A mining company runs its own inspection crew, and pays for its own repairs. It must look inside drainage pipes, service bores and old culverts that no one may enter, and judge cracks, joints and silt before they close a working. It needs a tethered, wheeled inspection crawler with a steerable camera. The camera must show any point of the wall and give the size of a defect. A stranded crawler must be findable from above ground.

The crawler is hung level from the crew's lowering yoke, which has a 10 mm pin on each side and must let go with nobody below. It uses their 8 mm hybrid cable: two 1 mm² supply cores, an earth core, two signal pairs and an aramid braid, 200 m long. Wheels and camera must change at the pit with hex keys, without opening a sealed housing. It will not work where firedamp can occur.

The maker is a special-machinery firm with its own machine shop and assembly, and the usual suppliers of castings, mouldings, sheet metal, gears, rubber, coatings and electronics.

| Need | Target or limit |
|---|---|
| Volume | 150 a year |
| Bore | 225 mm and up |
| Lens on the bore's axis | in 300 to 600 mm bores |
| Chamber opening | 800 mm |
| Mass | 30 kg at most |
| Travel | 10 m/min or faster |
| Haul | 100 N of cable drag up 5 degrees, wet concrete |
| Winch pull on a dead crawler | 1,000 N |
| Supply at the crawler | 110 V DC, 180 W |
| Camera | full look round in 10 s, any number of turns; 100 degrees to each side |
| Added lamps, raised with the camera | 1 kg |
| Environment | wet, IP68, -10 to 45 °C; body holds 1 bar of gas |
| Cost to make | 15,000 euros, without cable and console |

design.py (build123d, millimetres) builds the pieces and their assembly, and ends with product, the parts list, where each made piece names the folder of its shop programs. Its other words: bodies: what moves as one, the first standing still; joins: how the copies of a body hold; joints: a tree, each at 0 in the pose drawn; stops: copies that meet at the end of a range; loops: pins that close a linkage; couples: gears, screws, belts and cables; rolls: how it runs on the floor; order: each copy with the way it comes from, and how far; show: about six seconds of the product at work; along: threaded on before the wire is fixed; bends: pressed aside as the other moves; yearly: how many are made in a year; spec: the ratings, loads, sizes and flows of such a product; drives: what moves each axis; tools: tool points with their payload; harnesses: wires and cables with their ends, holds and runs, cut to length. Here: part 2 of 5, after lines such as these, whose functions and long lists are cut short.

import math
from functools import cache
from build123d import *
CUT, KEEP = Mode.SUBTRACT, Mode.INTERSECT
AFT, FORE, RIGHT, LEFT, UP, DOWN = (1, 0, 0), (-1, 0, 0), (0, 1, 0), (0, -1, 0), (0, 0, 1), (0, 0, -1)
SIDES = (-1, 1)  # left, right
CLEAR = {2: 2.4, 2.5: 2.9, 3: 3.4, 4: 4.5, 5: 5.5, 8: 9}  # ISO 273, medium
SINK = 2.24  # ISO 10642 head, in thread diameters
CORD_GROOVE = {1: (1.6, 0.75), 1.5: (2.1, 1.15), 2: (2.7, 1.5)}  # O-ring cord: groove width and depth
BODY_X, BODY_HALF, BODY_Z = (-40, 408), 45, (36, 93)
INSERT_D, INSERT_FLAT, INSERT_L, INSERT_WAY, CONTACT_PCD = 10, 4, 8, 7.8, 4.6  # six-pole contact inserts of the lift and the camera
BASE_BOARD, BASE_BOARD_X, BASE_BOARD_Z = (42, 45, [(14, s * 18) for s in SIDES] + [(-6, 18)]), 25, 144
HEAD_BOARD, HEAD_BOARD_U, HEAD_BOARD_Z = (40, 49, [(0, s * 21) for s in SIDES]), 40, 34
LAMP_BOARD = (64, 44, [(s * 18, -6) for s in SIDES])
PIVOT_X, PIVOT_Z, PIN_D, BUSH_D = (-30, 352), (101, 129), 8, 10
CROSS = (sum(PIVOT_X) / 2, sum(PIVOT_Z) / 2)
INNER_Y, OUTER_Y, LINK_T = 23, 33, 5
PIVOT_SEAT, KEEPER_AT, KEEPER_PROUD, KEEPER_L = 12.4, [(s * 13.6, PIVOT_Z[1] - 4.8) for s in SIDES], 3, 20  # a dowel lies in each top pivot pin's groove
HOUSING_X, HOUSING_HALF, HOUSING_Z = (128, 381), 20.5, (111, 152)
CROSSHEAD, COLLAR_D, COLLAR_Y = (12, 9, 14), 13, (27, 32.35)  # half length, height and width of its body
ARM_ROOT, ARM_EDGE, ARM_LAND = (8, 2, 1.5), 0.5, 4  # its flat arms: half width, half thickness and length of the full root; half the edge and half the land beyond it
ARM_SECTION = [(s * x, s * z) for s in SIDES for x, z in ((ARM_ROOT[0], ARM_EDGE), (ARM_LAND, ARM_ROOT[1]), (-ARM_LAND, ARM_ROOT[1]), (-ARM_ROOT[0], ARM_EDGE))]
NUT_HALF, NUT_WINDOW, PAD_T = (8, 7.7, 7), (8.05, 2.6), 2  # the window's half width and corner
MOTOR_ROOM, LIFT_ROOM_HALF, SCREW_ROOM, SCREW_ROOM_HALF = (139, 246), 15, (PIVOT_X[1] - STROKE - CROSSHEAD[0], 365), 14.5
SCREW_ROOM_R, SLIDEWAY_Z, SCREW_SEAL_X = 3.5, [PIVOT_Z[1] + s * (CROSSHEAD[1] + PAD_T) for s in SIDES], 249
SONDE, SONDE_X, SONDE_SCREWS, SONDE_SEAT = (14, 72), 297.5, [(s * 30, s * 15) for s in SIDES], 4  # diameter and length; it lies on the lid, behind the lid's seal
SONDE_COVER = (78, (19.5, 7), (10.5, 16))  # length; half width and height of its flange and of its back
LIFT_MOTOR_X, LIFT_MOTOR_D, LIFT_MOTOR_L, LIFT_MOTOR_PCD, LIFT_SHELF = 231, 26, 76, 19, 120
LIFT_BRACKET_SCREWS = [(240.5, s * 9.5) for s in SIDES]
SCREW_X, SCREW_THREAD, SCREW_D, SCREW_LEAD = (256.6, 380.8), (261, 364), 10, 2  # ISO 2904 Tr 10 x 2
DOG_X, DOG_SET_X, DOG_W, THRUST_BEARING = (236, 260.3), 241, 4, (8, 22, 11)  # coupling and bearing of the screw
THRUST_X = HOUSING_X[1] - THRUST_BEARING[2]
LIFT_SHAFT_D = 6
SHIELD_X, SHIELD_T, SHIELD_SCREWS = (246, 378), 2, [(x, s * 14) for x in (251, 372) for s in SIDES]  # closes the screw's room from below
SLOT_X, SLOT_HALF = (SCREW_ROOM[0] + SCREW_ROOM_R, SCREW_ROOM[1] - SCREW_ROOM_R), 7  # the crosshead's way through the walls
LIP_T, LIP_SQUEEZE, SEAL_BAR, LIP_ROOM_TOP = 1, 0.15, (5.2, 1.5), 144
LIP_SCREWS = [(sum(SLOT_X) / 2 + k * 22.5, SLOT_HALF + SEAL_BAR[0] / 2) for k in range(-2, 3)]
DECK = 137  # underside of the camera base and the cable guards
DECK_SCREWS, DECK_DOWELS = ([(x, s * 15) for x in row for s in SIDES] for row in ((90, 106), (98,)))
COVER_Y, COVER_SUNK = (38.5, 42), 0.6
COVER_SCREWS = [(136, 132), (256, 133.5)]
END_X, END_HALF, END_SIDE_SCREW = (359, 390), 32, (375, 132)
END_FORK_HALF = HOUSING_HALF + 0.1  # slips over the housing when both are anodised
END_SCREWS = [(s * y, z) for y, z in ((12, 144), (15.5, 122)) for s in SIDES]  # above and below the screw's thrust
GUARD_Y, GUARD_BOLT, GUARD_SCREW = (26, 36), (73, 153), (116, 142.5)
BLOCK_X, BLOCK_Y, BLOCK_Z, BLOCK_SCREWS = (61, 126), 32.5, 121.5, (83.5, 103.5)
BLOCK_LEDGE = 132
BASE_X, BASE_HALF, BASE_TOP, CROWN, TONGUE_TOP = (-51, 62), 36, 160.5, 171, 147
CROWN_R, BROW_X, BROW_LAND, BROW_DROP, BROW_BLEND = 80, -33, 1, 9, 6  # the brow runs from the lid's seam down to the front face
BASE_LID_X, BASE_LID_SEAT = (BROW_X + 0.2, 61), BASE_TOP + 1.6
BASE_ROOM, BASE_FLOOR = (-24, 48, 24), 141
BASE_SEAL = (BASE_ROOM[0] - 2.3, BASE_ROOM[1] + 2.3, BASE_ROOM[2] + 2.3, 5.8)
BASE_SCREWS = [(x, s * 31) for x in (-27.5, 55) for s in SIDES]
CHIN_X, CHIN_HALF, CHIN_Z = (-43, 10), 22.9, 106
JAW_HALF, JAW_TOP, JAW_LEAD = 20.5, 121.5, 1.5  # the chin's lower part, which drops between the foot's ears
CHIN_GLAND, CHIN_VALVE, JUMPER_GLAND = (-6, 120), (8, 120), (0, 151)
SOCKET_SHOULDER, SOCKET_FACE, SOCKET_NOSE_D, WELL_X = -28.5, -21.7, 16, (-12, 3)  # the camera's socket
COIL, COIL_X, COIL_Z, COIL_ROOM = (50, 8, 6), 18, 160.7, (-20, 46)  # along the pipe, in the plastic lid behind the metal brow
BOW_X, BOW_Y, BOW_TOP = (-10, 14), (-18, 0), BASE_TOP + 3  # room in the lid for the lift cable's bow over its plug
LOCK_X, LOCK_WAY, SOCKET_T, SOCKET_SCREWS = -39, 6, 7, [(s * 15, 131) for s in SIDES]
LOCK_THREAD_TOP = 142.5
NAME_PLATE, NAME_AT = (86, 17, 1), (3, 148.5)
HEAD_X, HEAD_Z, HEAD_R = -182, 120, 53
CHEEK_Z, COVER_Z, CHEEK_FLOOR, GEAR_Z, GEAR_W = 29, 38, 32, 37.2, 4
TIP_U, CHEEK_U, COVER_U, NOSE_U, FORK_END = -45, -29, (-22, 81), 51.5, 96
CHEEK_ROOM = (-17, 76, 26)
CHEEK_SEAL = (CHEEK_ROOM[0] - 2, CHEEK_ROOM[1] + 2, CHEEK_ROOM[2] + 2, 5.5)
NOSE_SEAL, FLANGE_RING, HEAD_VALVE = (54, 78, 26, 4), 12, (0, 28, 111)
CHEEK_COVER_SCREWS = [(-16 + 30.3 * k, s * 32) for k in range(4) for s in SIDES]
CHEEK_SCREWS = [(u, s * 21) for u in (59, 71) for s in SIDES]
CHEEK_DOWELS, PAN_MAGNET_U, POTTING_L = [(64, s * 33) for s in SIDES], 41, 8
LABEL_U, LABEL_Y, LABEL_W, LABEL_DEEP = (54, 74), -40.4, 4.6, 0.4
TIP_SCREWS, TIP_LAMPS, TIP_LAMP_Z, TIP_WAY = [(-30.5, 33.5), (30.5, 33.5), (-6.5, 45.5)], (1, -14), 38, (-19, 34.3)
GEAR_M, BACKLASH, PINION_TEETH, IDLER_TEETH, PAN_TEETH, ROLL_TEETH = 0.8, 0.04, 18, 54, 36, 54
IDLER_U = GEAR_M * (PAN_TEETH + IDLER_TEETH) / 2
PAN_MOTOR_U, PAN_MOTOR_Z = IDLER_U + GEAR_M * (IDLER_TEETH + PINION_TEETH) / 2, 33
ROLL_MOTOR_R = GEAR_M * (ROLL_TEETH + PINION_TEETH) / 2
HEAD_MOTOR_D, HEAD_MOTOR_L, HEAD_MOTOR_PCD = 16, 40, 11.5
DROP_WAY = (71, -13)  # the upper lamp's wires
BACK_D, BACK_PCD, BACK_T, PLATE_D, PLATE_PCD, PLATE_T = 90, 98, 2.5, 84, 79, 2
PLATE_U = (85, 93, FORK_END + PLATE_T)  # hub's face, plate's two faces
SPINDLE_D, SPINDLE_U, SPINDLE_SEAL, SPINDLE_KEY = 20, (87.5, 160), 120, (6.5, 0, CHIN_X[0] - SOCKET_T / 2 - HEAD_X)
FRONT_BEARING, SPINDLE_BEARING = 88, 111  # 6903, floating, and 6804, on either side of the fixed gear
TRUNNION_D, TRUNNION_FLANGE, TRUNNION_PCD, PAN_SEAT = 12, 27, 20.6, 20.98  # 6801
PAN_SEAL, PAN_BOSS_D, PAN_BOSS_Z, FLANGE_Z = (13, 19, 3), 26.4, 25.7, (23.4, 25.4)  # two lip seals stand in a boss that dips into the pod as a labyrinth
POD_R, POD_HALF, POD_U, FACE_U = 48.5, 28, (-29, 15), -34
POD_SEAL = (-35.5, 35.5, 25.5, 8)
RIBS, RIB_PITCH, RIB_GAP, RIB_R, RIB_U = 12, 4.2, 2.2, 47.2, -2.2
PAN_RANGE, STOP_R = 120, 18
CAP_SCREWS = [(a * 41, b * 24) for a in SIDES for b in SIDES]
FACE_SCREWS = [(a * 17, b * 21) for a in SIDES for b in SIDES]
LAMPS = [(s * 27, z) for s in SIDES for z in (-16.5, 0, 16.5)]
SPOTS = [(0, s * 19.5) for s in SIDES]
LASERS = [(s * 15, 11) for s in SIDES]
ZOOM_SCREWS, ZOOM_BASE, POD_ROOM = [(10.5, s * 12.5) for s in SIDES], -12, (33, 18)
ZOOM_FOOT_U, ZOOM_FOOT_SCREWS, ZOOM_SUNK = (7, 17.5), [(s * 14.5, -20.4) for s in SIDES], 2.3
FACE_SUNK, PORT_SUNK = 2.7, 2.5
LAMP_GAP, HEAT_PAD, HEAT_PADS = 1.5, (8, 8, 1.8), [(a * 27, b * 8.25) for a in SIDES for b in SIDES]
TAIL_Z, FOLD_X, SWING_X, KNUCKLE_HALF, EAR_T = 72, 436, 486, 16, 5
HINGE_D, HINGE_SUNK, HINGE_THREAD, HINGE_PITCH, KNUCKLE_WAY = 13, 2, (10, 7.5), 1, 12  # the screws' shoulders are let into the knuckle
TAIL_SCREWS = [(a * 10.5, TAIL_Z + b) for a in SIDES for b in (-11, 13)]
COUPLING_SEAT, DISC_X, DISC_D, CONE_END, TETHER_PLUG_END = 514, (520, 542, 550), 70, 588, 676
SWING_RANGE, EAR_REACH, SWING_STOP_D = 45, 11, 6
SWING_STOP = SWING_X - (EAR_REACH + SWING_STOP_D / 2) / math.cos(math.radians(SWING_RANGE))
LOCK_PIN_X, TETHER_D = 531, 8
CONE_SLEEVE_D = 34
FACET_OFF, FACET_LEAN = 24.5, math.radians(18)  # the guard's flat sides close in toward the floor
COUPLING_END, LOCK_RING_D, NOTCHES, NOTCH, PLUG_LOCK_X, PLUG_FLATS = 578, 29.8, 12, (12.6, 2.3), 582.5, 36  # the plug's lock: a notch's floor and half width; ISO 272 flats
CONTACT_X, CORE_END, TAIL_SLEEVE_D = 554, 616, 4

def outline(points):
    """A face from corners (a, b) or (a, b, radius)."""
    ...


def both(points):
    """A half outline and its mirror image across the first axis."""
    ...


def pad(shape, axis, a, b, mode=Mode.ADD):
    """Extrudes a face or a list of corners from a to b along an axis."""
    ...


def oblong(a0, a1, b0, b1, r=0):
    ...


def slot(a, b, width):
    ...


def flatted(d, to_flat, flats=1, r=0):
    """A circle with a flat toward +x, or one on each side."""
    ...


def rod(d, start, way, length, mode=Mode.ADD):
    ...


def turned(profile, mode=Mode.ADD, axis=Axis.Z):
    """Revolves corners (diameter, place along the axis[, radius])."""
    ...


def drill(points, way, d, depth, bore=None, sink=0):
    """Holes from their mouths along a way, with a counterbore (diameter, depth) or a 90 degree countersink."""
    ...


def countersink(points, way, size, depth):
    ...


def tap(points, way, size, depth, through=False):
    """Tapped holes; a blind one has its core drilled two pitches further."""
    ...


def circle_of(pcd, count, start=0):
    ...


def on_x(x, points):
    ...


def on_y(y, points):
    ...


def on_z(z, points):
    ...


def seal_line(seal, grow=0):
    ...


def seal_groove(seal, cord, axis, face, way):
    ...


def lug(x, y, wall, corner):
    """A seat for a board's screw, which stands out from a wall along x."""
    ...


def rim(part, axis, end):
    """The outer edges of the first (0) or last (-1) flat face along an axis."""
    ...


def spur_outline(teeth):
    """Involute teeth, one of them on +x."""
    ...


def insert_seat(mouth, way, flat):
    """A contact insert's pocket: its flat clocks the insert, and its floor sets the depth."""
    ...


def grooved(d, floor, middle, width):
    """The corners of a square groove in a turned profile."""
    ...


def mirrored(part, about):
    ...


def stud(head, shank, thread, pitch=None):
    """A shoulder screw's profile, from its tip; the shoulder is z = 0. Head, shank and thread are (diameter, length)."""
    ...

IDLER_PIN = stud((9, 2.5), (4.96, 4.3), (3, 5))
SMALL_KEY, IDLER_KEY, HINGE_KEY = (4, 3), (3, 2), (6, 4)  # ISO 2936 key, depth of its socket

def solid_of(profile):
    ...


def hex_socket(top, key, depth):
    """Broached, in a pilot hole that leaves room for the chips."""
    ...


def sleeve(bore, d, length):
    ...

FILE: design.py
@cache
def make_sonde_cover():
    """Plastic, so that it doesn't screen the sonde; it stands no higher than the camera base's brow."""
    (d, length), (long, (wide, low), (back, high)) = SONDE, SONDE_COVER
    with BuildPart() as cover:
        pad([(y, z, r) for z, y, r in both([(0, wide, 0), (low, wide, 1), (low, back, 0), (high, back, 3)])], "x", -long / 2, long / 2)
        pad(oblong(-length / 2 - 0.1, length / 2 + 0.1, -d / 2 - 0.1, d / 2 + 0.1, 3.2), "z", 0, d + 0.1, CUT)
        drill(on_z(low, SONDE_SCREWS), DOWN, CLEAR[3], low, bore=(6, low - SONDE_SEAT))
    return cover.part


@cache
def make_screw_shield():
    """The lower half of the screw's room: the slots' lower walls, two slideways, and a gutter that drains at both ends."""
    seat, axis = HOUSING_Z[0], PIVOT_Z[1]
    with BuildPart() as shield:
        pad(oblong(*SHIELD_X, -HOUSING_HALF, HOUSING_HALF, 2), "z", seat - SHIELD_T, seat)
        for s in SIDES:
            wall = [(HOUSING_HALF, seat), (HOUSING_HALF, axis - SLOT_HALF), (SCREW_ROOM_HALF, axis - SLOT_HALF), (SCREW_ROOM_HALF, SLIDEWAY_Z[0]), (9, SLIDEWAY_Z[0]), (9, seat)]
            pad([(s * y, z) for y, z in wall], "x", SLOT_X[0] + 0.1, SLOT_X[1] - 0.1)
            tap([(x, s * HOUSING_HALF, axis - z) for x, z in LIP_SCREWS], (0, -s, 0), 2.5, HOUSING_HALF - SCREW_ROOM_HALF, through=True)
        drill(on_z(seat, SHIELD_SCREWS), DOWN, CLEAR[3], SHIELD_T)
        drill([(x, 0, seat) for x in SLOT_X], DOWN, 4, SHIELD_T)
    return shield.part


@cache
def make_slot_seal():
    """One lip. The crosshead's arm bends it 2 mm aside, for which it has 5.5 mm of room to either side; the notch spares it a set where the arm is parked."""
    with BuildPart() as seal:
        pad(oblong(*SLOT_X, 0, SLOT_HALF + SEAL_BAR[0]), "z", 0, LIP_T)
        pad([(PIVOT_X[1] + a, b) for a, b in ARM_SECTION], "z", 0, LIP_T, CUT)
        drill(on_z(0, LIP_SCREWS), UP, CLEAR[2.5], LIP_T)
    return seal.part


@cache
def make_seal_bar():
    wide, thick = SEAL_BAR
    with BuildPart() as bar:
        pad(oblong(*SLOT_X, SLOT_HALF, SLOT_HALF + wide, 1), "z", 0, thick)
        drill(on_z(0, LIP_SCREWS), UP, CLEAR[2.5], thick)
    return bar.part


LIFT_MOTOR_SCREWS = circle_of(LIFT_MOTOR_PCD, 4)[:3]


@cache
def make_lift_bracket():
    axis = PIVOT_Z[1]
    with BuildPart() as bracket:
        pad(both([(LIFT_MOTOR_X, 14.5), (245, 14.5, 4)]), "z", LIFT_SHELF, LIFT_SHELF + 3)
        pad(oblong(LIFT_MOTOR_X, LIFT_MOTOR_X + 4, -14.5, 14.5), "z", LIFT_SHELF, axis + 14.5)
        drill([(LIFT_MOTOR_X, 0, axis)], AFT, 11, 4)
        countersink([(LIFT_MOTOR_X + 4, y, axis + z) for y, z in LIFT_MOTOR_SCREWS], FORE, 3, 4)
        drill(on_z(LIFT_SHELF, LIFT_BRACKET_SCREWS), UP, CLEAR[3], 3)
    return bracket.part


SCREW_COUPLING = [(9, DOG_X[0]), (SCREW_D, DOG_X[0] + 0.5), (SCREW_D, DOG_X[1] - 1.5), (9, DOG_X[1])]
LIFT_SCREW = [(6.8, SCREW_X[0]), (7.4, SCREW_X[0] + 0.3), (7.4, SCREW_THREAD[0] - 0.4), (SCREW_D, SCREW_THREAD[0]), (SCREW_D, SCREW_THREAD[1]), (7.4, SCREW_THREAD[1]), (7.4, THRUST_X - 3),
              (SCREW_D, THRUST_X - 3), (SCREW_D, THRUST_X), (8, THRUST_X), (8, SCREW_X[1] - 0.4), (7.2, SCREW_X[1])]


@cache
def make_screw_coupling():
    """Sits on the motor's shaft, runs in the lip seal and takes the screw's tang."""
    with BuildPart() as coupling:
        turned(solid_of(SCREW_COUPLING))
        drill([(0, 0, DOG_X[0])], UP, LIFT_SHAFT_D, 11)
        tap([(SCREW_D / 2, 0, DOG_SET_X)], FORE, 3, SCREW_D / 2, through=True)
        pad(oblong(-6, 6, -DOG_W / 2, DOG_W / 2), "z", DOG_X[1] - DOG_W, DOG_X[1], CUT)
    return coupling.part


@cache
def make_lift_screw():
    """Its tang is thinner than the nut's core, and goes through it first."""
    with BuildPart() as screw:
        turned([(0, SCREW_X[0] + 2.5), (2.9, SCREW_X[0]), *LIFT_SCREW, (0, SCREW_X[1])])
        for s in SIDES:
            pad(oblong(-6, 6, s * (DOG_W / 2 - 0.05), s * 6), "z", SCREW_X[0], SCREW_X[0] + DOG_W, CUT)
        tap([(0, 0, SCREW_X[1])], DOWN, 4, 8.5)
    return screw.part


@cache
def make_lift_nut():
    """Floats in the crosshead's window, so that the screw takes thrust only."""
    long, wide, high = NUT_HALF
    with BuildPart() as nut:
        pad(oblong(-long, long, -wide, wide, NUT_WINDOW[1]), "z", -high, high)
        drill([(-long, 0, 0)], AFT, SCREW_D, 2 * long)
    return nut.part


def nut_window(grow=0):
    half, corner = NUT_WINDOW
    return seal_line((-half, half, half, corner), grow)


JOURNAL = [(PIN_D - 0.8, -OUTER_Y - LINK_T), (PIN_D, 0.4 - OUTER_Y - LINK_T), (PIN_D, -COLLAR_Y[1]), (COLLAR_D, -COLLAR_Y[1]), (COLLAR_D, -COLLAR_Y[0])]
ARM_TAPER = [(COLLAR_D, -COLLAR_Y[0]), (17, 2 - COLLAR_Y[0])]


@cache
def make_crosshead():
    """x runs along the screw, z along the journals. The arms are deep the way the thrust acts, and thin where they part the lips."""
    long, high, wide = CROSSHEAD
    with BuildPart() as crosshead:
        pad(ARM_SECTION, "z", -COLLAR_Y[0], COLLAR_Y[0])
        turned(solid_of(both(ARM_TAPER)), KEEP)
        pad(oblong(-long, long, -wide, wide, SCREW_ROOM_R), "y", -high, high)
        Box(2 * ARM_ROOT[0], 2 * ARM_ROOT[1], 2 * (wide + ARM_ROOT[2]))
        for s in SIDES:
            turned([(d, s * z) for d, z in solid_of(JOURNAL)])
        pad(nut_window(), "y", -high, high, CUT)
        drill([(-long, 0, 0)], AFT, SCREW_D + 1, 2 * long)
    return crosshead.part


@cache
def make_slide_pad():
    long, wide = CROSSHEAD[0] - 0.5, SCREW_ROOM_HALF - 0.2
    with BuildPart() as slider:
        pad(oblong(-long, long, -wide, wide, SCREW_ROOM_R), "z", 0, PAD_T - 0.1)
        pad(nut_window(0.03), "z", -1.5, 0)
    return slider.part


@cache
def make_end_block():
    with BuildPart() as block:
        pad([(y, z, r) for z, y, r in both([(116, END_HALF, 0), (143, END_HALF, 0), (HOUSING_Z[1], HOUSING_HALF + 2, 14)])], "x", *END_X)
        pad(oblong(END_X[0], HOUSING_X[1], -END_FORK_HALF, END_FORK_HALF), "z", 110, 160, CUT)
        pad(oblong(-COLLAR_Y[0] - 0.5, COLLAR_Y[0] + 0.5, 110, LIP_ROOM_TOP, 3.2), "x", END_X[0], SLOT_X[1] + 0.5, CUT)  # round the lips
        drill([(HOUSING_X[1], 0, PIVOT_Z[1])], AFT, 18, 6)
        drill(on_x(END_X[1], END_SCREWS), FORE, CLEAR[4], 9, bore=(8, 4.5))
        for s in SIDES:
            drill(on_y(s * END_HALF, [END_SIDE_SCREW]), (0, -s, 0), CLEAR[4], END_HALF - HOUSING_HALF, bore=(8, 5.5))
    return block.part


@cache
def make_side_cover_right():
    inner, outer = COVER_Y
    with BuildPart() as cover:
        pad([(HOUSING_HALF, DECK), (inner, DECK), (inner, 122.5), (outer, 122.5), (outer, 140.7), (HOUSING_HALF + 1, 153.3), (HOUSING_HALF, 153.3)], "x", BLOCK_X[1] + 0.3, END_X[0] - 0.3)
        pad(oblong(120, 165, DECK - 0.2, 160, 2.1), "y", 0, outer, CUT)  # under the cable guard
        pad([(160, 36), (165, 36), (190, HOUSING_HALF), (160, HOUSING_HALF)], "z", DECK - 1, 160, CUT)
        pad([(340, outer), (340, inner), (343, inner), (END_X[0], END_HALF), (END_X[0], outer)], "z", 120, 160, CUT)
        pad([(BLOCK_X[1], inner + 0.5), (BLOCK_X[1] + 3, outer), (BLOCK_X[1], outer)], "z", 120, 160, CUT)
        for point in on_y(HOUSING_HALF, COVER_SCREWS[:1]):
            rod(9, point, RIGHT, inner - HOUSING_HALF)
        x, z = COVER_SCREWS[1]
        pad([(x - 10, DECK + 1), (x - 10, DECK), (x - 4.5, DECK, 3.2), (x - 4.5, z - 4.5, 4.4), (x + 4.5, z - 4.5, 4.4), (x + 4.5, DECK, 3.2), (x + 10, DECK), (x + 10, DECK + 1)], "y", HOUSING_HALF, inner)
        rod(24, (CROSS[0], inner, CROSS[1]), RIGHT, 4, CUT)  # round the centre pin
        pad(oblong(x + 4.5, END_X[1], 128, LIP_ROOM_TOP, 3.2), "y", HOUSING_HALF, COLLAR_Y[0], CUT)  # round the lips
        pad(oblong(150, 230, 128, 144.6, 3.5), "y", HOUSING_HALF, 32, CUT)  # way of the jumper
        pad(oblong(150, 205, 128, 147.2, 3.5), "y", HOUSING_HALF, 29.2, CUT)
        drill(on_y(outer, COVER_SCREWS), LEFT, CLEAR[4], outer - HOUSING_HALF, sink=4 * SINK + 2 * COVER_SUNK)
    return cover.part


@cache
def make_side_cover_left():
    return mirrored(make_side_cover_right(), Plane.XZ)


@cache
def make_cable_guard_right():
    inner, outer = GUARD_Y
    with BuildPart() as guard:
        pad([(50.3, DECK), (164.7, DECK), (164.7, 146), (88, 165.5, 30), (64, 165.5)], "y", inner, outer)
        pad([(inner + 1, 165.5), (outer, 161.7), (outer, 165.5)], "x", 50, 165, CUT)
        drill(on_y(outer, [GUARD_BOLT]), LEFT, CLEAR[5], 10, bore=(10, 5.5))
        drill(on_y(outer, [GUARD_SCREW]), LEFT, CLEAR[2.5], 10, bore=(5, 5))
        tap(on_y(outer, [(126, 148), (155, 143)]), LEFT, 4, 10, through=True)  # for added lamps
        tap([(x, BLOCK_Y, DECK) for x in BLOCK_SCREWS], UP, 2.5, 6)
    return guard.part


@cache
def make_cable_guard_left():
    return mirrored(make_cable_guard_right(), Plane.XZ)


@cache
def make_side_block():
    with BuildPart() as block:
        pad(oblong(*BLOCK_X, BLOCK_Z, DECK), "y", -3.5, 3.5)
        pad(oblong(*BLOCK_X, BLOCK_LEDGE, DECK), "y", 3.5, BLOCK_Y - GUARD_Y[0])
        drill([(69, -3.5, 130.5)], RIGHT, 4.5, 5)
        drill([(x, 0, BLOCK_Z) for x in BLOCK_SCREWS], UP, CLEAR[2.5], DECK - BLOCK_Z, bore=(5, 4.5))
    return block.part


# ---- Camera base

def crowned(profile):
    """Revolves corners (x, drop under the crown[, radius]) about the axis that brow and lid share."""
    axis = Axis((0, 0, CROWN - CROWN_R), AFT)
    corners = [(profile[0][0], 0), *[(x, CROWN_R - drop, *r) for x, drop, *r in profile], (profile[-1][0], 0)]
    revolve(Pos(axis.position) * outline(corners), axis)


@cache
def make_camera_base():
    """Its conical brow rises to the crown, and takes the knocks of pipe joints ahead of the plastic lid."""
    front, rear = BASE_X
    with BuildPart() as base:
        crowned([(front, BROW_DROP, BROW_BLEND), (BROW_X - BROW_LAND, 0), (BROW_X, 0)])
        pad(both([(front, BASE_HALF, 2), (rear, BASE_HALF)]), "z", DECK, CROWN + 1, KEEP)
        pad(oblong(BROW_X, rear, -BASE_HALF, BASE_HALF), "z", DECK, BASE_TOP)
        for s in SIDES:
            pad([(50, DECK), (70, DECK), (70, 170), (65.8, 170)], "y", s * GUARD_Y[0], s * BASE_HALF, CUT)  # the cable guard lies in this step
        pad([(BASE_X[1], DECK), (122, DECK), (122, TONGUE_TOP), (82, TONGUE_TOP), (82, BASE_TOP), (BASE_X[1], BASE_TOP)], "y", -GUARD_Y[0], GUARD_Y[0])
        pad(oblong(BASE_X[1], 130, -10.3, 10.3, 2.6), "z", DECK + 3, BASE_TOP, CUT)
        pad(oblong(*CHIN_X, -CHIN_HALF, CHIN_HALF, 1), "z", JAW_TOP, DECK)
        pad(oblong(*CHIN_X, -JAW_HALF, JAW_HALF, 2), "z", CHIN_Z, JAW_TOP)
        chamfer(rim(base, Axis.Z, 0), JAW_LEAD)
        pad(oblong(*BASE_ROOM[:2], -BASE_ROOM[2], BASE_ROOM[2], 3.5), "z", BASE_FLOOR, BASE_TOP, CUT)
        pad(oblong(*WELL_X, -13, 13, 5.5), "z", CHIN_Z + 3, BASE_TOP, CUT)  # well for the wires
        for x, y in BASE_BOARD[2]:
            pad(lug(BASE_BOARD_X + x, y, BASE_ROOM[2], 2.7), "z", BASE_FLOOR, BASE_BOARD_Z)
        seal_groove(BASE_SEAL, 1.5, "z", BASE_TOP, -1)
        drill([(CHIN_X[0], 0, HEAD_Z)], AFT, SPINDLE_D, SOCKET_SHOULDER - CHIN_X[0], sink=SPINDLE_D + 1.4)
        drill([(SOCKET_SHOULDER, 0, HEAD_Z)], AFT, SOCKET_NOSE_D, SOCKET_FACE - SOCKET_SHOULDER, sink=SOCKET_NOSE_D + 1.4)
        drill([(SOCKET_FACE, 0, HEAD_Z)], AFT, INSERT_WAY, WELL_X[0] - SOCKET_FACE)
        insert_seat((SOCKET_FACE, 0, HEAD_Z), AFT, UP)
        drill([(LOCK_X, 0, CROWN)], DOWN, 5, CROWN - HEAD_Z, bore=(LOCK_WAY, CROWN - LOCK_THREAD_TOP))
        tap(on_z(BASE_TOP, BASE_SCREWS), DOWN, 3, 5.5)
        tap([(BASE_BOARD_X + x, y, BASE_BOARD_Z) for x, y in BASE_BOARD[2]], DOWN, 2, 4.2)
        tap(on_x(CHIN_X[0], SOCKET_SCREWS), AFT, 4, 5.2)
        tap(on_x(CHIN_X[1], [CHIN_GLAND]), FORE, 10, 9, through=True)
        tap(on_x(CHIN_X[1], [CHIN_VALVE]), FORE, 8, 11, through=True)
        tap(on_x(BASE_X[1], [JUMPER_GLAND]), FORE, 10, BASE_X[1] - BASE_ROOM[1], through=True)
        drill(on_z(TONGUE_TOP, DECK_SCREWS), DOWN, CLEAR[4], TONGUE_TOP - DECK, bore=(7.6, 5))
        drill(on_z(DECK, DECK_DOWELS), UP, 4.02, 7, sink=4.6)
        drill(on_x(CHIN_X[0], KEEPER_AT), AFT, 3.1, KEEPER_L - KEEPER_PROUD)
        for s in SIDES:
            drill([(PIVOT_X[0], s * CHIN_HALF, PIVOT_Z[1])], (0, -s, 0), PIN_D, PIVOT_SEAT + 0.6, sink=PIN_D + 0.6)
            tap(on_y(s * GUARD_Y[0], [GUARD_BOLT]), (0, -s, 0), 5, 9)
            tap(on_y(s * GUARD_Y[0], [GUARD_SCREW]), (0, -s, 0), 2.5, 6)
            pad(Pos(NAME_AT) * name_outline(0.2), "y", s * BASE_HALF, s * (BASE_HALF - NAME_PLATE[2] - 0.3), CUT)
    return base.part


def name_outline(grow=0):
    return seal_line((-NAME_PLATE[0] / 2, NAME_PLATE[0] / 2, NAME_PLATE[1] / 2, 3), grow)


@cache
def make_name_plate():
    with BuildPart() as plate:
        pad(name_outline(), "z", 0, NAME_PLATE[2])
    return plate.part


@cache
def make_base_lid():
    with BuildPart() as lid:
        crowned([(x, 0) for x in BASE_LID_X])
        pad(oblong(*BASE_X, -BASE_HALF, BASE_HALF), "z", BASE_TOP, CROWN + 1, KEEP)
        pad(both([(62, 20), (54.5, 12, 6)]), "z", BASE_TOP, CROWN + 1, CUT)
        pad(oblong(*COIL_ROOM, -COIL[1] / 2 - 0.2, COIL[1] / 2 + 0.2, 3.2), "z", BASE_TOP, COIL_Z + COIL[2], CUT)
        pad(oblong(*BOW_X, *BOW_Y, 3.2), "z", BASE_TOP, BOW_TOP, CUT)
        drill(on_z(CROWN, BASE_SCREWS), DOWN, CLEAR[3], CROWN - BASE_TOP, bore=(6.5, CROWN - BASE_LID_SEAT))
    return lid.part


@cache
def make_socket_plate():
    with BuildPart() as plate:
        pad([(y, z, r) for z, y, r in both([(104, 11, 4), (DECK, 30, 1)])], "x", CHIN_X[0] - SOCKET_T, CHIN_X[0])
        drill([(CHIN_X[0] - SOCKET_T, 0, HEAD_Z)], AFT, SPINDLE_D + 0.25, SOCKET_T, sink=SPINDLE_D + 1.5)
        pad(slot((0, HEAD_Z), (0, HEAD_Z + 12.6), 3.2), "x", CHIN_X[0] - SOCKET_T, CHIN_X[0], CUT)  # the spindle's key enters before the contacts
        drill(on_x(CHIN_X[0] - SOCKET_T, SOCKET_SCREWS), AFT, CLEAR[4], SOCKET_T, bore=(8.5, 3))
        drill(on_x(CHIN_X[0], KEEPER_AT), FORE, 3.1, KEEPER_PROUD + 0.2)
    return plate.part


# ---- Camera head

def cheek_features(s):
    """What the upper (1) and the lower (-1) cheek share: cover seat, room, bearing seat and tapped holes."""
    start, end, half = CHEEK_ROOM
    pad(oblong(COVER_U[0] - 0.2, COVER_U[1], -HEAD_R, HEAD_R), "z", s * COVER_Z, s * HEAD_R, CUT)
    pad(oblong(start, end, -half, half, 3.5), "z", s * (CHEEK_FLOOR + 5), s * COVER_Z, CUT)
    pad(both([(13.5, 13.5, 13), (start, 13.5, 3.5), (start, half, 3.5), (end, half, 3.5)]), "z", s * CHEEK_FLOOR, s * COVER_Z, CUT)
    seal_groove(CHEEK_SEAL, 1, "z", s * COVER_Z, -s)
    drill([(0, 0, s * (CHEEK_FLOOR + 5))], (0, 0, -s), PAN_SEAT, 5, sink=PAN_SEAT + 0.6)  # 6801 seat N7
    rod(PAN_BOSS_D, (0, 0, s * PAN_BOSS_Z), (0, 0, s), CHEEK_Z - PAN_BOSS_Z)
    drill([(0, 0, s * PAN_BOSS_Z)], (0, 0, s), PAN_SEAL[1], CHEEK_FLOOR - PAN_BOSS_Z, sink=PAN_SEAL[1] + 0.8)
    tap(on_z(s * COVER_Z, CHEEK_COVER_SCREWS), (0, 0, -s), 2.5, 5.5)
    tap([(CHEEK_U, y, s * z) for y, z in TIP_SCREWS], AFT, 2.5, 4.6)
    drill([(CHEEK_U, TIP_WAY[0], s * TIP_WAY[1])], AFT, 3.5, start - CHEEK_U)
    drill([(0, y * 39.5, s * COVER_Z) for y in SIDES], (0, 0, -s), 4.5, 5)


@cache
def make_fork():
    with BuildPart() as fork:
        turned([(0, CHEEK_U), (2 * HEAD_R, CHEEK_U), (2 * HEAD_R, FORK_END - 1), (2 * HEAD_R - 2, FORK_END), (BACK_D + 1, FORK_END), (BACK_D, FORK_END - 0.5), (BACK_D, 83.5), (0, 83.5)], axis=Axis.X)
        pad(oblong(CHEEK_U, COVER_U[1], -HEAD_R, HEAD_R), "z", CHEEK_Z, HEAD_R, CUT)
        pad(both([(CHEEK_U, 58), (91, 58), (NOSE_U, 34, 14)]), "z", -CHEEK_Z, CHEEK_Z, CUT)
        cheek_features(-1)
        for u, y in HEAD_BOARD[2]:
            pad(lug(HEAD_BOARD_U + u, y, CHEEK_ROOM[2], 3.2), "z", -CHEEK_FLOOR, -HEAD_BOARD_Z)
        tap([(HEAD_BOARD_U + u, y, -HEAD_BOARD_Z) for u, y in HEAD_BOARD[2]], UP, 2, 3)
        pad(oblong(-29.2, 29.2, -29.2, 24, 8), "x", NOSE_U + 3, FORK_END, CUT)  # motor room
        pad(oblong(-38, 38, -22, 22, 8), "x", 66, FORK_END, CUT)
        pad(oblong(63, CHEEK_ROOM[1], -21, 11, 3.5), "z", -CHEEK_FLOOR, -28, CUT)  # wires to the board
        drill([(PAN_MOTOR_U, 0, CHEEK_Z)], DOWN, HEAD_MOTOR_D + 1, 5)
        drill([(*DROP_WAY, CHEEK_Z)], DOWN, 4.5, 5)
        tap(on_z(CHEEK_Z, CHEEK_SCREWS), DOWN, 3, 6, through=True)
        drill(on_z(CHEEK_Z, CHEEK_DOWELS), DOWN, 2.98, 5.5)
        tap(on_x(FORK_END, circle_of(BACK_PCD, 6, 15)), FORE, 2.5, 6.5)
    return fork.part


@cache
def make_top_cheek():
    with BuildPart() as cheek:
        rod(2 * HEAD_R, (CHEEK_U, 0, 0), AFT, COVER_U[1] - 0.1 - CHEEK_U)
        split(bisect_by=Plane.XY.offset(CHEEK_Z))
        with BuildPart(mode=CUT):  # recess for the date label
            pad(slot(*[(u, LABEL_Y) for u in LABEL_U], LABEL_W), "z", CHEEK_Z, HEAD_R)
            rod(2 * (HEAD_R - LABEL_DEEP), (0, 0, 0), AFT, FORK_END, CUT)
        cheek_features(1)
        rod(10, (IDLER_U, 0, CHEEK_FLOOR), UP, 5)
        rod(21, (PAN_MOTOR_U, 0, CHEEK_FLOOR), UP, 3)
        pad(both([(PAN_MOTOR_U, 10.5), (CHEEK_ROOM[1], 10.5, 2.1), (CHEEK_ROOM[1], 14), (CHEEK_ROOM[1] + 0.5, 14)]), "z", CHEEK_FLOOR, CHEEK_FLOOR + 3)
        tap([(IDLER_U, 0, CHEEK_FLOOR + 5)], DOWN, 3, 5.6)
        drill([(PAN_MOTOR_U, 0, CHEEK_Z)], UP, 6, 6, bore=(HEAD_MOTOR_D + 0.5, PAN_MOTOR_Z - CHEEK_Z))
        countersink([(PAN_MOTOR_U + u, y, PAN_MOTOR_Z + PLATE_T) for u, y in circle_of(HEAD_MOTOR_PCD, 2, 90)], DOWN, 2, PLATE_T)
        drill(on_z(CHEEK_Z, CHEEK_SCREWS), UP, CLEAR[3], 3)
        drill(on_z(CHEEK_Z, CHEEK_DOWELS), UP, 3.02, 4.2, sink=3.6)
        drill([(*DROP_WAY, CHEEK_Z)], UP, 3.5, 3)
        seal_groove(NOSE_SEAL, 1, "z", CHEEK_Z, 1)
        drill([(-STOP_R, 0, CHEEK_Z)], UP, 2.98, 6.5)
    return cheek.part


@cache
def make_cheek_cover():
    start, end, half = CHEEK_ROOM
    with BuildPart() as cover:
        rod(2 * HEAD_R, (COVER_U[0], 0, 0), AFT, COVER_U[1] - 0.2 - COVER_U[0])
        split(bisect_by=Plane.XY.offset(COVER_Z))
        pad(oblong(COVER_U[0], COVER_U[1], -36.5, 36.5), "z", COVER_Z, HEAD_R + 1, KEEP)
        pad(oblong(start, end, -half, half, 3.5), "z", COVER_Z, 44.3, CUT)
        pad(oblong(start, end, -17, 17, 3.5), "z", COVER_Z, 48.7, CUT)
        drill(on_z(HEAD_R, CHEEK_COVER_SCREWS), DOWN, CLEAR[2.5], HEAD_R - COVER_Z, bore=(5, HEAD_R - COVER_Z - 1.3))
    return cover.part


@cache
def make_tip_guard_upper():
    with BuildPart() as guard:
        turned([(0, TIP_U), (2 * HEAD_R - 9, TIP_U, 2), (2 * HEAD_R, TIP_U + 13), (2 * HEAD_R, CHEEK_U), (0, CHEEK_U)], axis=Axis.X)
        pad(oblong(TIP_U - 1, CHEEK_U, -44, 44), "z", CHEEK_Z, HEAD_R + 1, KEEP)
        rod(150, (TIP_U + 5 - 75, 0, CHEEK_Z), UP, HEAD_R, CUT)  # keeps the field of view free
        drill([(TIP_U, y, TIP_LAMP_Z) for y in TIP_LAMPS], AFT, 7.5, 16, bore=(9.5, 6.5))
        pad(oblong(-23, 7, 31.5, 43.1, 3.2), "x", CHEEK_U - 6, CHEEK_U, CUT)
        drill(on_x(TIP_U, TIP_SCREWS[:2]), AFT, CLEAR[2.5], 16, bore=(5, 3.7))
        drill(on_x(TIP_U, TIP_SCREWS[2:]), AFT, CLEAR[2.5], 16, bore=(5, 7.7))
    return guard.part


@cache
def make_tip_guard_lower():
    return mirrored(make_tip_guard_upper(), Plane.XY)


BACK_OUT = [(89, 91), (89.95, 91.5), (89.95, 92.7), (87.7, 92.7), (87.7, 94.7), (89.95, 94.7), (89.95, FORK_END), (104, FORK_END), (104, FORK_END + BACK_T), (90, FORK_END + BACK_T), (70, 111), (39, 111), (39, 128), (37, 129)]
BACK_IN = [(PLATE_D + 1, 91), (PLATE_D, 91.5), (PLATE_D, PLATE_U[2]), (75, PLATE_U[2]), (75, 105), (33, 105), (31.98, 105.5), (31.98, SPINDLE_BEARING - 1.3), (33.7, SPINDLE_BEARING - 1.3), (33.7, SPINDLE_BEARING),
           (31.98, SPINDLE_BEARING), (31.98, 118.1), (26, 118.1), (26, SPINDLE_SEAL), (28, SPINDLE_SEAL), (28, 128.5), (29, 129)]  # 6804 seat N7, DIN 472 groove


@cache
def make_head_back():
    with BuildPart() as back:
        turned(BACK_OUT + BACK_IN[::-1])
        drill(on_z(FORK_END, circle_of(BACK_PCD, 6)), UP, CLEAR[2.5], BACK_T)
        tap(on_z(FORK_END + PLATE_T, circle_of(PLATE_PCD, 3, 60)), UP, 2, 3.6)
        drill([(ROLL_MOTOR_R, 0, 105)], UP, 11.5, 4)
        tap([HEAD_VALVE], DOWN, 8, 6, through=True)
    return back.part


PLATE_OUT = [(35, PLATE_U[0]), (36, PLATE_U[0] + 0.5), (36, PLATE_U[1]), (PLATE_D - 0.06, PLATE_U[1]), (PLATE_D - 0.06, PLATE_U[2] - 0.5), (PLATE_D - 1, PLATE_U[2])]
PLATE_IN = [(30, PLATE_U[0] + 1.5), (30, PLATE_U[2] - 0.5), (31, PLATE_U[2])]  # 6903 seat H7


@cache
def make_motor_plate():
    """Piloted in the head's back; carries the rotation motor and the spindle's front bearing, and turns the slip ring's rotor."""
    hub, front, rear = PLATE_U
    with BuildPart() as plate:
        turned([(0, hub), *PLATE_OUT, *PLATE_IN[::-1], (0, PLATE_IN[0][1])])
        drill([(0, 0, hub)], UP, 6.1, 2)
        drill([(ROLL_MOTOR_R, 0, front)], UP, 6, rear - front, bore=(HEAD_MOTOR_D + 0.5, FORK_END - front))
        drill(on_z(front, circle_of(56.5, 8)[1:]), UP, 17, rear - front)
        drill(on_z(front, circle_of(PLATE_PCD, 3, 60)), UP, CLEAR[2], rear - front)
        countersink([(ROLL_MOTOR_R + a, b, rear) for a, b in circle_of(HEAD_MOTOR_PCD, 2, 90)], DOWN, 2, PLATE_T)
    return plate.part


SPINDLE_OUT = [(16.4, SPINDLE_U[0]), (17, SPINDLE_U[0] + 0.3), (17, FRONT_BEARING + 7), (19.35, FRONT_BEARING + 7), (19.95, FRONT_BEARING + 7.3), (19.95, SPINDLE_BEARING - 1.3), (19, SPINDLE_BEARING - 1.3),
               (19, SPINDLE_BEARING), (SPINDLE_D, SPINDLE_BEARING), (SPINDLE_D, 118), (23, 118), (23, 119.5), (19.97, 119.5), (19.97, SOCKET_SHOULDER - HEAD_X - 0.5), (19, SOCKET_SHOULDER - HEAD_X),
               (15.95, SOCKET_SHOULDER - HEAD_X), (15.95, 156), (13.7, 156), (13.7, 158), (15.95, 158), (15.95, 159.5), (15, SPINDLE_U[1])]
SPINDLE_IN = [(12.5, SPINDLE_U[0]), (12.5, SPINDLE_U[0] + 19.3), (10, SPINDLE_U[0] + 19.3), (10, 146)]
ROLL_GEAR_U = FORK_END + GEAR_Z - PAN_MOTOR_Z
ROTOR_U = SPINDLE_U[0] - 4.7  # the slip ring's front end


@cache
def make_spindle():
    """Its rear end is the camera's plug: key, lock seat, shoulder, O-ring and sealed pins."""
    with BuildPart() as spindle:
        turned([*SPINDLE_OUT, (0, SPINDLE_U[1]), (0, SPINDLE_IN[-1][1]), *SPINDLE_IN[::-1]])
        drill([(0, 0, SPINDLE_U[1])], DOWN, INSERT_WAY, SPINDLE_U[1] - SPINDLE_IN[-1][1])
        insert_seat((0, 0, SPINDLE_U[1]), DOWN, AFT)
        pad(oblong(8.95, 11, -6, 6), "z", SPINDLE_U[0], ROLL_GEAR_U + GEAR_W, CUT)  # flat for the gear
        drill([(SPINDLE_D / 2, 0, LOCK_X - HEAD_X)], FORE, 2, 3, sink=5.2)  # for the lock screw's cone
        drill([SPINDLE_KEY], AFT, 2.98, 4)
    return spindle.part


def spur_gear(teeth, bore):
    with BuildPart() as gear:
        pad(spur_outline(teeth), "z", 0, GEAR_W)
        pad(bore, "z", 0, GEAR_W, CUT)
    return gear.part


@cache
def make_roll_gear():
    return spur_gear(ROLL_TEETH, flatted(SPINDLE_D, 9, r=1.6))


@cache
def make_pan_gear():
    return spur_gear(PAN_TEETH, flatted(TRUNNION_D, 5.3, r=1.1))


@cache
def make_idler_gear():
    return spur_gear(IDLER_TEETH, Face(Wire.make_circle(2.5)))


@cache
def make_pinion():
    with BuildPart() as pinion:
        pad(spur_outline(PINION_TEETH), "z", 0, GEAR_W)
        rod(9, (0, 0, GEAR_W), UP, 4)
        drill([(0, 0, 0)], UP, 3, GEAR_W + 4)
        tap([(4.5, 0, GEAR_W + 2)], FORE, 2, 4.5, through=True)
    return pinion.part

@cache
def make_idler_pin():
    with BuildPart() as pin:
        turned(solid_of(IDLER_PIN))
        hex_socket(IDLER_PIN[-1][1], *IDLER_KEY)
    return pin.part


TRUNNION_OUT = [(26.4, FLANGE_Z[0]), (26.96, FLANGE_Z[0] + 0.3), (26.96, FLANGE_Z[1]), (PAN_SEAL[0], FLANGE_Z[1]), (PAN_SEAL[0], CHEEK_FLOOR - 0.6), (PAN_SEAL[0] - 0.4, CHEEK_FLOOR),
                (TRUNNION_D, CHEEK_FLOOR), (TRUNNION_D, 37), (11.95, 37.1), (11.95, GEAR_Z + GEAR_W), (11.5, GEAR_Z + GEAR_W), (11.5, 42.3), (11.95, 42.3), (11.95, 43.1), (11.3, 43.4)]
TRUNNION_IN = [(8.5, FLANGE_Z[0]), (7.5, FLANGE_Z[0] + 0.5), (7.5, 42.9), (8.5, 43.4)]


@cache
def make_trunnion():
    with BuildPart() as trunnion:
        turned(TRUNNION_OUT + TRUNNION_IN[::-1])
        pad(oblong(5.25, 7, -5, 5), "z", GEAR_Z, 44, CUT)
        countersink(on_z(FLANGE_Z[1], circle_of(TRUNNION_PCD, 4, 45)), DOWN, 2, FLANGE_Z[1] - FLANGE_Z[0])
    return trunnion.part


FLANGE_GROOVE = [round(FLANGE_RING + 1 + s * CORD_GROOVE[1][0], 1) for s in SIDES]


def pod_slice(start, end, ribs=True):
    rod(2 * POD_R, (0, 0, -POD_HALF), UP, 2 * POD_HALF)
    if ribs:
        groove = Face(Wire.make_circle(POD_R + 5), [Pos(RIB_U, 0) * Wire.make_circle(RIB_R)])
        extrude([Pos(0, 0, (k - (RIBS - 1) / 2) * RIB_PITCH - RIB_GAP / 2) * groove for k in range(RIBS)], RIB_GAP, dir=UP, mode=CUT)
    pad(oblong(start, end, -HEAD_R, HEAD_R), "z", -POD_HALF, POD_HALF, KEEP)


@cache
def make_pod():
    (front, rear), (wide, high) = POD_U, POD_ROOM
    with BuildPart() as pod:
        pod_slice(front, rear)
        pad(oblong(-wide, wide, -high, high, 5.5), "x", front, rear, CUT)
        pad(both([(-wide, 23, 3), (-20, 23, 2.1), (-20, high), (-14, high), (-14, 23, 2.1), (14, 23, 2.1), (14, high), (20, high), (20, 23, 2.1), (wide, 23, 3)]), "x", front, front + 4.5, CUT)  # for the lamp board
        seal_groove(POD_SEAL, 1, "x", front, 1)
        seal_groove(POD_SEAL, 1, "x", rear, -1)
        for s in SIDES:
            drill([(0, 0, s * POD_HALF)], (0, 0, -s), 9, POD_HALF - high, bore=(TRUNNION_FLANGE, POD_HALF - FLANGE_Z[0]))
            turned(oblong(*FLANGE_GROOVE, s * FLANGE_Z[0], s * (FLANGE_Z[0] - CORD_GROOVE[1][1])), CUT)
            tap(on_z(s * FLANGE_Z[0], circle_of(TRUNNION_PCD, 4, 45)), (0, 0, -s), 2, 3.6)
        with BuildSketch(Plane.XY.offset(POD_HALF)):
            SlotArc(Edge.make_circle(STOP_R, start_angle=178 - PAN_RANGE, end_angle=182 + PAN_RANGE), 3.4)
        extrude(amount=-2, mode=CUT)
        tap(on_x(front, FACE_SCREWS), AFT, 2.5, 6.5)
        tap(on_x(rear, CAP_SCREWS), FORE, 2.5, 6)
        tap(on_x(rear, ZOOM_FOOT_SCREWS), FORE, 2, 4.2)
    return pod.part


@cache
def make_camera_foot():
    """Holds the zoom camera from the pod's rear face, inside the seal."""
    (front, rear), seam, floor = ZOOM_FOOT_U, POD_U[1], -POD_ROOM[1]
    with BuildPart() as foot:
        pad([(front, ZOOM_BASE), (rear, ZOOM_BASE), (rear, -22.7), (seam, -22.7), (seam, floor), (front, floor)], "y", -17, 17)
        drill(on_z(floor, ZOOM_SCREWS), UP, CLEAR[2], ZOOM_BASE - floor, bore=(4.4, ZOOM_SUNK))
        drill(on_x(rear, ZOOM_FOOT_SCREWS), FORE, CLEAR[2], rear - seam)
    return foot.part


@cache
def make_pod_cap():
    seam, (wide, high) = POD_U[1], POD_ROOM
    with BuildPart() as cap:
        pod_slice(seam, HEAD_R)
        pad(oblong(-wide, wide, -23, 23, 5.5), "x", seam, 28, CUT)
        pad(oblong(-21, 21, -23, 23, 5.5), "x", seam, 38, CUT)
        for y, z in CAP_SCREWS:
            pad(oblong(y - math.copysign(3.2, y), y * 2, z - math.copysign(3.2, z), z * 2, 3.2), "x", seam + 3, HEAD_R, CUT)
        drill(on_x(seam, CAP_SCREWS), AFT, CLEAR[2.5], 3)
        drill([(PAN_MAGNET_U, 0, -POD_HALF)], UP, 5.1, 3)
    return cap.part


@cache
def make_face_plate():
    back = POD_U[0]
    with BuildPart() as plate:
        pod_slice(FACE_U, back, ribs=False)
        drill([(FACE_U, 0, 0)], AFT, 21, 5, bore=(27, PORT_SUNK))
        drill([(back, 0, 0)], FORE, 24, 1.5)
        drill(on_x(FACE_U, LAMPS), AFT, 8, 5, sink=14.4)
        drill(on_x(FACE_U, SPOTS), AFT, 5, 5)
        drill(on_x(FACE_U, LASERS), AFT, 6, 5, sink=7)
        drill(on_x(FACE_U, FACE_SCREWS), AFT, CLEAR[2.5], 5, bore=(5, FACE_SUNK))
        drill(on_x(back, FACE_SCREWS), FORE, 5.2, CORD_GROOVE[1][1])  # an O-ring round each screw; head, plate and pod meet metal to metal
        for point in on_x(back, LAMP_BOARD[2]):
            rod(4.5, point, AFT, LAMP_GAP)
        tap(on_x(back + LAMP_GAP, LAMP_BOARD[2]), FORE, 2, 4)
    return plate.part


@cache
def make_lens_ring():
    return sleeve(21, 26.8, 1)


# ---- Cable coupling

@cache
def make_coupling_fork():
    rear, inner = BODY_X[1], KNUCKLE_HALF + 0.1
    with BuildPart() as fork:
        pad([(rear, TAIL_Z - 20), (FOLD_X + 22, TAIL_Z - 20), (FOLD_X + 22, TAIL_Z - 12), (FOLD_X + 8, TAIL_Z + 19, 12), (rear, TAIL_Z + 19)], "y", -inner - EAR_T, inner + EAR_T)
        pad(oblong(rear + 9, FOLD_X + 40, -inner, inner, 3.2), "z", TAIL_Z - KNUCKLE_HALF, TAIL_Z + 20, CUT)
        drill([(rear, 0, TAIL_Z)], AFT, 19, 9)
        drill(on_x(rear + 9, TAIL_SCREWS), FORE, CLEAR[4], 9)
        drill(on_x(rear + 13, TAIL_SCREWS), FORE, 7.6, 8)
        drill([(FOLD_X, -inner - EAR_T, TAIL_Z)], RIGHT, HINGE_D, 2 * (inner + EAR_T))
    return fork.part


HINGE_SCREW = stud((18, 3), (HINGE_D - 0.04, HINGE_SUNK + EAR_T + 0.45), HINGE_THREAD, HINGE_PITCH)
HINGE_SEATS = [(Vector(x, 0, 0) - Vector(way) * KNUCKLE_HALF, way) for x, ways in ((0, (RIGHT, LEFT)), (SWING_X - FOLD_X, (UP, DOWN))) for way in ways]


@cache
def make_coupling_knuckle():
    half, span = KNUCKLE_HALF, SWING_X - FOLD_X
    inner = half - HINGE_SUNK - HINGE_THREAD[1]
    with BuildPart() as knuckle:
        pad(slot((0, 0), (span + half, 0), 2 * half), "y", -half, half)
        pad(slot((-half, 0), (span, 0), 2 * half), "z", -half, half, KEEP)
        pad(oblong(-30, 15, -inner, inner, 3.2), "z", -half, half, CUT)
        pad(oblong(span - 13, span + 30, -inner, inner, 3.2), "y", -half, half, CUT)
        drill([(0, 0, 0)], AFT, KNUCKLE_WAY, span)
        for mouth, way in HINGE_SEATS:
            drill([mouth], way, HINGE_THREAD[0], half, bore=(HINGE_D, HINGE_SUNK))
        drill([(SWING_STOP - FOLD_X, 0, half)], DOWN, SWING_STOP_D - 0.02, 2 * half)
    return knuckle.part


@cache
def make_hinge_screw():
    with BuildPart() as screw:
        turned(solid_of(HINGE_SCREW))
        hex_socket(HINGE_SCREW[-1][1], *HINGE_KEY)
    return screw.part


COUPLING_OUT = [(48, SWING_X - EAR_REACH), (48, DISC_X[0] - 1), (46, DISC_X[0]), (29.95, DISC_X[0]), (29.95, COUPLING_END - 0.5), (29, COUPLING_END)]
CORE_D, CORE_RINGS, NUT_NOSE = 21, (CONTACT_X + 2.5, CONTACT_X + 5.9), CONTACT_X + 11
COUPLING_IN = [(14, 535.5), (14, CONTACT_X - 10), (16, CONTACT_X - 10), (16, CONTACT_X), (CORE_D, CONTACT_X), (CORE_D, NUT_NOSE - 3.7), (22.4, NUT_NOSE - 2.5), (22.4, NUT_NOSE - 2.3), (24.5, NUT_NOSE - 2.3),
               (24.5, NUT_NOSE + 0.7), (24, NUT_NOSE + 0.7), (24, COUPLING_END)]  # M24 x 1.5


@cache
def make_coupling_housing():
    """z runs aft, x up."""
    inner = KNUCKLE_HALF + 0.1
    with BuildPart() as housing:
        turned([(0, SWING_X - EAR_REACH), *COUPLING_OUT, *COUPLING_IN[::-1], (0, COUPLING_IN[0][1])])
        pad(oblong(-inner, inner, SWING_X - 30, COUPLING_SEAT), "y", -25, 25, CUT)
        for s in SIDES:
            pad(oblong(s * (inner + EAR_T), s * 30, SWING_X - 30, COUPLING_SEAT), "y", -25, 25, CUT)
        drill([(-25, 0, SWING_X)], AFT, HINGE_D, 50)
        tap([(0, 0, COUPLING_SEAT)], UP, 10, 8.5)
        drill([(0, 0, COUPLING_SEAT)], UP, 7, 30)
        tap([(15, 0, LOCK_PIN_X)], FORE, 5, 7.7)
    return housing.part


DISC_OUT = [(38, DISC_X[0]), (42, DISC_X[0] + 2), (42, DISC_X[1]), (DISC_D - 3, DISC_X[1]), (DISC_D, DISC_X[1] + 1.5), (DISC_D, DISC_X[2])]
CONE_OUT = [(CONE_SLEEVE_D - 1, DISC_X[0]), (CONE_SLEEVE_D - 0.2, DISC_X[0] + 0.5), (CONE_SLEEVE_D - 0.2, DISC_X[2]), (DISC_D + 1, DISC_X[2]), (DISC_D + 2, DISC_X[2] + 0.5), (DISC_D + 2, DISC_X[2] + 7),
            (DISC_D - 6, DISC_X[2] + 14), (42, DISC_X[2] + 21), (42, CONE_END - 1.5), (41, CONE_END - 1)]


def guard_facets(off):
    pad(both([(x, (off + x * math.sin(FACET_LEAN)) / math.cos(FACET_LEAN)) for x in (-40, 40)]), "z", DISC_X[0], CONE_END, KEEP)


@cache
def make_guard_disc():
    with BuildPart() as disc:
        turned([(CONE_SLEEVE_D, DISC_X[0]), *DISC_OUT, (CONE_SLEEVE_D, DISC_X[2])])
        guard_facets(FACET_OFF)
        drill([(21, 0, LOCK_PIN_X)], FORE, 8.2, 8)
    return disc.part


@cache
def make_guard_cone():
    """The lock pin goes through the disc and through the cone's sleeve, and keeps it from turning; its collar carries the screw that locks the tether plug."""
    with BuildPart() as cone:
        turned([(30, CONE_OUT[0][1]), *CONE_OUT, (30, CONE_OUT[-1][1])])
        guard_facets(FACET_OFF + 1)
        drill([(21, 0, LOCK_PIN_X)], FORE, 8.2, 8)
        tap([(21, 0, PLUG_LOCK_X)], FORE, 5, 8, through=True)
    return cone.part


LOCK_PIN = stud((11, 14), (PIN_D, 6.5), (5, 6.5))[:-2] + [(11, 13.5), (14, 14.5), (14, 20), (13, 20.5)]


@cache
def make_lock_pin():
    with BuildPart() as pin:
        turned(solid_of(LOCK_PIN))
        hex_socket(LOCK_PIN[-1][1], *SMALL_KEY)
    return pin.part


TETHER_PLUG_OUT = [(22, NUT_NOSE), (24, NUT_NOSE + 1), (24, COUPLING_END - 2), (21.8, COUPLING_END - 2), (21.8, COUPLING_END + 1), (LOCK_RING_D, COUPLING_END + 1), (LOCK_RING_D, CONE_END), (38, CONE_END),
                   (40, CONE_END + 1), (40, 604), (35, 607), (35, 628), (31, 630), (31, 634), (29, 652), (20, 660), (17, 660), (17, TETHER_PLUG_END)]
TETHER_PLUG_IN = [(19, NUT_NOSE), (19, CORE_END + 1), (9, CORE_END + 1), (9, TETHER_PLUG_END - 12), (13, TETHER_PLUG_END - 12), (13, TETHER_PLUG_END)]
CORE_OUT = [(CORE_D - 0.7, CONTACT_X), (CORE_D - 0.05, CONTACT_X + 0.3), *[p for x in CORE_RINGS for p in grooved(CORE_D - 0.05, CORE_D - 2 * CORD_GROOVE[1.5][1], x, CORD_GROOVE[1.5][0])],
            (CORE_D - 0.05, NUT_NOSE - 2), (22.3, NUT_NOSE - 2), (22.3, NUT_NOSE), (18.9, NUT_NOSE), (18.9, CORE_END - 1), (17, CORE_END)]
CORE_IN = [(16, CONTACT_X), (16, CONTACT_X + 10), (14, CONTACT_X + 10), (14, CORE_END - 8), (TETHER_D, CORE_END - 8), (TETHER_D, CORE_END)]


@cache
def make_tether_core():
    """Carries the live sockets, and stands still while the plug's shell is screwed home; the tether's aramid is potted in its long bore."""
    with BuildPart() as core:
        turned(CORE_OUT + CORE_IN[::-1])
    return core.part


@cache
def make_tether_plug():
    """Drawn home by its flats; the lock screw's dog then enters the nearest notch. The core's O-rings seal radially, whatever the torque."""
    floor, half = NOTCH
    notch = outline(oblong(floor, LOCK_RING_D, -half, half, 1.6))
    with BuildPart() as plug:
        turned(TETHER_PLUG_OUT + TETHER_PLUG_IN[::-1])
        for k in range(NOTCHES):
            pad(notch.rotate(Axis.Z, 360 * k / NOTCHES), "z", COUPLING_END, PLUG_LOCK_X + 2.5, CUT)
        for s in SIDES:
            pad(oblong(-20, 20, s * PLUG_FLATS / 2, s * 21), "z", CONE_END, CORE_END, CUT)
    return plug.part
